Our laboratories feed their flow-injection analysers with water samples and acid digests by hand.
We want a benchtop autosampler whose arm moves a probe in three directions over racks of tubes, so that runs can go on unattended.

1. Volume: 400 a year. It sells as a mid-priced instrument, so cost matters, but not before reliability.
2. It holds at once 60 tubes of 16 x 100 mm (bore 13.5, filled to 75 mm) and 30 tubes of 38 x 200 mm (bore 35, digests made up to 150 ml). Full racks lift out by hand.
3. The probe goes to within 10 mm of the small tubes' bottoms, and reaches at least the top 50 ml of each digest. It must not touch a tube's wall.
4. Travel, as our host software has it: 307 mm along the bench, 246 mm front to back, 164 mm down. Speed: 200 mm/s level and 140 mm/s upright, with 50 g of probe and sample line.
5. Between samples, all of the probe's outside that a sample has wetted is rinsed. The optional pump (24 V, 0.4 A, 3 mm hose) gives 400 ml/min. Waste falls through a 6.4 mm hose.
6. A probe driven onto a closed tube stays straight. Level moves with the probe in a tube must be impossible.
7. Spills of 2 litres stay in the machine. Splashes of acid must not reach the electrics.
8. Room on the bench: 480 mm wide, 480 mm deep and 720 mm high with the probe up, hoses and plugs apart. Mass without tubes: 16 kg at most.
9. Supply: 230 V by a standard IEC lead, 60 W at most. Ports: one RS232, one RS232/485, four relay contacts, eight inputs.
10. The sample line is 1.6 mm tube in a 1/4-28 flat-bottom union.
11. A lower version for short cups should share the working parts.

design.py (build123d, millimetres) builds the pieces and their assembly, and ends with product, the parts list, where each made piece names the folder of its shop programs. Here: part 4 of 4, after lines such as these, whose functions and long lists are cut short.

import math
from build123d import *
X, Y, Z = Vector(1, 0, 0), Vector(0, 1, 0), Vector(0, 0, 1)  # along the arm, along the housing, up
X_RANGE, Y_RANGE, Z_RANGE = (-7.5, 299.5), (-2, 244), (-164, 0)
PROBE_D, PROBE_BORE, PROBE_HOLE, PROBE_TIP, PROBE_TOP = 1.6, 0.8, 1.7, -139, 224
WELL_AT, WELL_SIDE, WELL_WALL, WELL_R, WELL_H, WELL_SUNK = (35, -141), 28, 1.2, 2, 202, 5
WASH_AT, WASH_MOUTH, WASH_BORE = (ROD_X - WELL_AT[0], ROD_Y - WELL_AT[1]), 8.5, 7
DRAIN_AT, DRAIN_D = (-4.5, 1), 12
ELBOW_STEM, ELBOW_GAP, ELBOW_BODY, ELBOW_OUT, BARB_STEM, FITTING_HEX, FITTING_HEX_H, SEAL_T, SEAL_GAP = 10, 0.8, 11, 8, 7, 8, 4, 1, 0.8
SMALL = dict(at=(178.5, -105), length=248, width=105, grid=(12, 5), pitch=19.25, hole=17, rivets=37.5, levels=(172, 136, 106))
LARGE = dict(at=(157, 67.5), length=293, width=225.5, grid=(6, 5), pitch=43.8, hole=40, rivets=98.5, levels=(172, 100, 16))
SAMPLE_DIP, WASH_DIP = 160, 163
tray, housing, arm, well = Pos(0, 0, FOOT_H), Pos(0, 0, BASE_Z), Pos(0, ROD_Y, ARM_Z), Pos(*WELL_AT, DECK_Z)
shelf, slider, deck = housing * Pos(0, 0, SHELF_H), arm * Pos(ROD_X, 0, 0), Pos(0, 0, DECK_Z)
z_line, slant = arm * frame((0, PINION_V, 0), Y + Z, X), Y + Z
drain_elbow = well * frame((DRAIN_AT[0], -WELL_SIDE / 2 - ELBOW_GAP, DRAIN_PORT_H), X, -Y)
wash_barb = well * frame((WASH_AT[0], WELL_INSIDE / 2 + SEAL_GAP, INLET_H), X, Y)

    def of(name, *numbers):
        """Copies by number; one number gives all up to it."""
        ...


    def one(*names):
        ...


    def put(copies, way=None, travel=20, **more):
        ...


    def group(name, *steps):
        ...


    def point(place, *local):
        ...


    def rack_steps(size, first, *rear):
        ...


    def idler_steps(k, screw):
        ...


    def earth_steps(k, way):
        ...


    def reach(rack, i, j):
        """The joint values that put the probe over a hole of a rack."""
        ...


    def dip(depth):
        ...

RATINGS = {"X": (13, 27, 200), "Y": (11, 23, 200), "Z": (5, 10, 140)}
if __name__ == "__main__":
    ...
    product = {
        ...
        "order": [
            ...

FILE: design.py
            group("gantry", put("Carriage"), put("Ball bush-2", -Y, 70), put(of("Ball bush", 1, 3), -Y, 40), put(of("Keeper screw", 1, 3), -Y), put(of("Keeper screw", 2, 4), Y),
                  put(one("Outer ring-5", "Inner ring-5", "Stay pin"), -X), put(one("Home sensor-2", "Root buffer"), X), put(of("Sensor screw", 3, 4), X),
                  put(of("Guide rod", 2), X), put("Square shaft", X, 80),
                  group("slider", put("Slider"), put("Rod bush-1", Z), put("Rod bush-2", -Z), put("Flag pin", -X), put("Pinion bush-1", X),
                        group("rod", put("Z rod"), put("Collar", Z)), put("@rod", Z, 60),
                        put("Pinion", X), put("Pinion bush-2", X), put("Belt clamp-2", -Y), put(of("Y clamp screw", 2), -Y)),
                  put("@slider", X, 300),
                  group("spine", put("Spine"), *idler_steps(2, "Y idler screw"), put("Idler nut", -Z)), put("@spine", -Z, 40), put(of("Root screw", 3), -Z),
                  put("Probe guide", -Z), put("Guide screw", -Y),
                  put("Y bracket", -X), put(of("Bracket screw", 3, 4), -X), put(one("Y motor", "Y motor shaft"), -Z, 40), put(of("Y motor screw", 4), Z),
                  put("Pulley-2", Z), put("Pulley screw-3", -X), put("Pulley screw-4", -Y),
                  put("Y belt", in_place="threaded"),  # over the idler while the arm's tip is open; its clamp is left loose until now
                  group("tip", put("Tip block"), put(one("Outer ring-6", "Inner ring-6", "Tip buffer"), -X)), put("@tip", X), put(of("Tip screw", 2), -Z),
                  group("z drive", put("Z bracket"), put(one("Z motor", "Z motor shaft"), -X, 40), put(of("Motor screw", 4), X), put("Coupling", X), put("Coupling screw-1", slant),
                        put("Flag nut", X, 30), group("z sensor", put("Home sensor-3"), put(of("Spacer", 2), Z), put(of("Sensor screw", 5, 6), -Z)),
                        put("@z sensor", X, 50), put(of("Spacer screw", 2), Z)),
                  # Centring: the Z drive is first screwed on with its motor loose, and the motor's two upper screws are tightened. It is then drawn off again
                  # to tighten the lower two, which the Y bracket covers.
                  put("@z drive", -X, 40), put(of("Bracket screw", 5, 6), Z), put("Coupling screw-2", slant),  # with the rod at its top stop, and the blade's edge within a turn of the beam
                  group("belt bracket", put("Belt bracket"), put(of("Clamp nut", 2), X), put("Belt clamp-1", -X), put(of("X clamp screw", 2), -X)),
                  put("@belt bracket", -X), put(of("Bracket screw", 2), -X),
                  put("Arm cover", Z, 230), put(of("Cover screw", 3), -Y), put(of("Cover screw", 4, 5, 6), Y), put("Cover screw-7", X), put("Top screw", Z),
                  *[step for k in (1, 2) for step in (group(f"shaft {k}", put(f"X shaft-{k}"), put(f"Shaft dowel-{k}", -Y), put(f"Shaft dowel-{k + 2}", Y)), put(f"@shaft {k}", Y, 120))]),
            put("@gantry", path=[[0, 30, 0], [0, 0, 150]]), put(of("Shaft washer", 2), -Y), put(of("Shaft screw", 2), -Y),
            group("right plate", put("Right plate"), put(of("Plate nut", 6, 7) + one("Far buffer"), -Y), put("Plate nut-8", -X), put(of("Plate nut", 9, 10), X)),
            put("@right plate", Y, 40), put(of("Shaft washer", 3, 4), Y), put(of("Shaft screw", 3, 4) + of("Shelf screw", 3, 4) + of("Plate screw", 3, 4), Y),
            put("X belt", in_place="wound"),  # from the rear, up into its loose clamp, which is then tightened over the shelf's upstand
            put("Loop clip", Z), put("Clip screw", Z), put("Carriage tie", in_place="tied"),
            group("rear", put("Rear panel"), put(of("Panel nut", 5), X), put(of("Board standoff", 4) + one("Earth stud"), -X), *earth_steps(1, X), *earth_steps(2, X),
                  put("Inlet", -X, 40), put(of("Inlet screw", 2), -X), put(of("Serial port", 2) + one("IO port", "Supply"), X), put(of("Jack screw", 6) + of("Supply screw", 4), -X),
                  put(one("Pump socket", "Pump contacts"), -X, 30), put("Pump socket nut", X, 30), put("Controller board", X), put(of("Board screw", 4), X)),
            put("@rear", -X, 60), put(of("Rear screw", 6), -X),
            put("Front panel", path=[[10, 0, 0], [0, 0, -20], [330, 0, 0]]), put(of("Front screw", 4), X),
            put("Lower cap-1", -Y), put(of("Cap screw", 2), -Y), put("Lower cap-2", Y), put(of("Cap screw", 3, 4), Y),
            group("lid", put("Lid"), put("Upper cap-1", -Y), put(of("Upper cap screw", 2), Y), put("Upper cap-2", Y), put(of("Upper cap screw", 3, 4), -Y)),
            # Setting, under power and with the lid still off: the rod is stepped Z_SWITCH down from its top stop, the Z home sensor is slid until it just switches,
            # and its two spacer screws are tightened from above.
            put("@lid", Z, 70), put(of("Lid screw", 3), -X),
            group("well", put("Well tube"), put("Well foot", -Z), group("well core", put("Port block"), put("Bore plug", -Z)),
                  put("@well core", Z, 130), put("Block screw", Y), put("Wash seal", Y), put("Wash barb", Y), put("Drain elbow", -Y), put("Block seal", in_place="poured")),
            put("@well", Z, 30), put(of("Doubler screw", 2), -Z),
            group("probe", put("Probe"), put(one("Probe cap", "Probe hub"), Z), put("Probe nut", -Z, 340)), put("@probe", Z, 340), put("Probe screw", Y),
            group("large rack", *rack_steps("Large", 12, group("rear end", put("Large rack end-2"), put("Rear grip", -X)), put("@rear end", -X, 30))), put("@large rack", path=[[0, 0, 25], [320, 0, 0]]),
            put("Wash hose", in_place="threaded"),  # pushed on its barb by hand, in the open; to renew it, only the small rack is lifted out
            group("small rack", *rack_steps("Small", 0)), put("@small rack", path=[[0, 0, 25], [280, 0, 0]]),
            put("Drain hose", in_place="threaded"),
        ],
        "show": [
            {"move": reach(LARGE, 4, 4), "seconds": 1.6}, *dip(SAMPLE_DIP), {"move": reach(SMALL, 8, 2), "seconds": 1.2}, *dip(SAMPLE_DIP),
            {"move": {"X": 0, "Y": 0}, "seconds": 1}, *dip(WASH_DIP),
        ],
        "spec": {
            "grams": 14000,
            "volts": 230, "watts": 60, "mates": [["Probe nut-1", "1/4-28"]],
            "work": [{"drive": joint, "by": "motor", "out": joint, "travel": high - low, "newtons": 3, "rated": RATINGS[joint][0]}
                     for joint, (low, high) in zip("XYZ", (X_RANGE, Y_RANGE, Z_RANGE))],
            "loads": [{"joint": joint, "newtons": peak} for joint, (rated, peak, speed) in RATINGS.items()],  # each motor stalled against its stop
            "flows": [{"of": "water", "bar": 0.5, "in": point(slider, 0, 0, PROBE_TIP + 2), "out": point(slider, 0, 0, PROBE_TOP - 1), "bore": 0.6},
                      {"of": "water", "bar": 0.1, "in": point(wash_barb, 0, 0, FITTING_HEX_H + 4), "out": point(well, *WASH_AT, WELL_H - WELL_SUNK - 2), "bore": 1.5},
                      {"of": "water", "bar": 0.01, "in": point(well, *DRAIN_AT, WELL_H - WELL_SUNK - 3), "out": point(drain_elbow, 0, -18, 8), "bore": 3.5}],
        },
    }
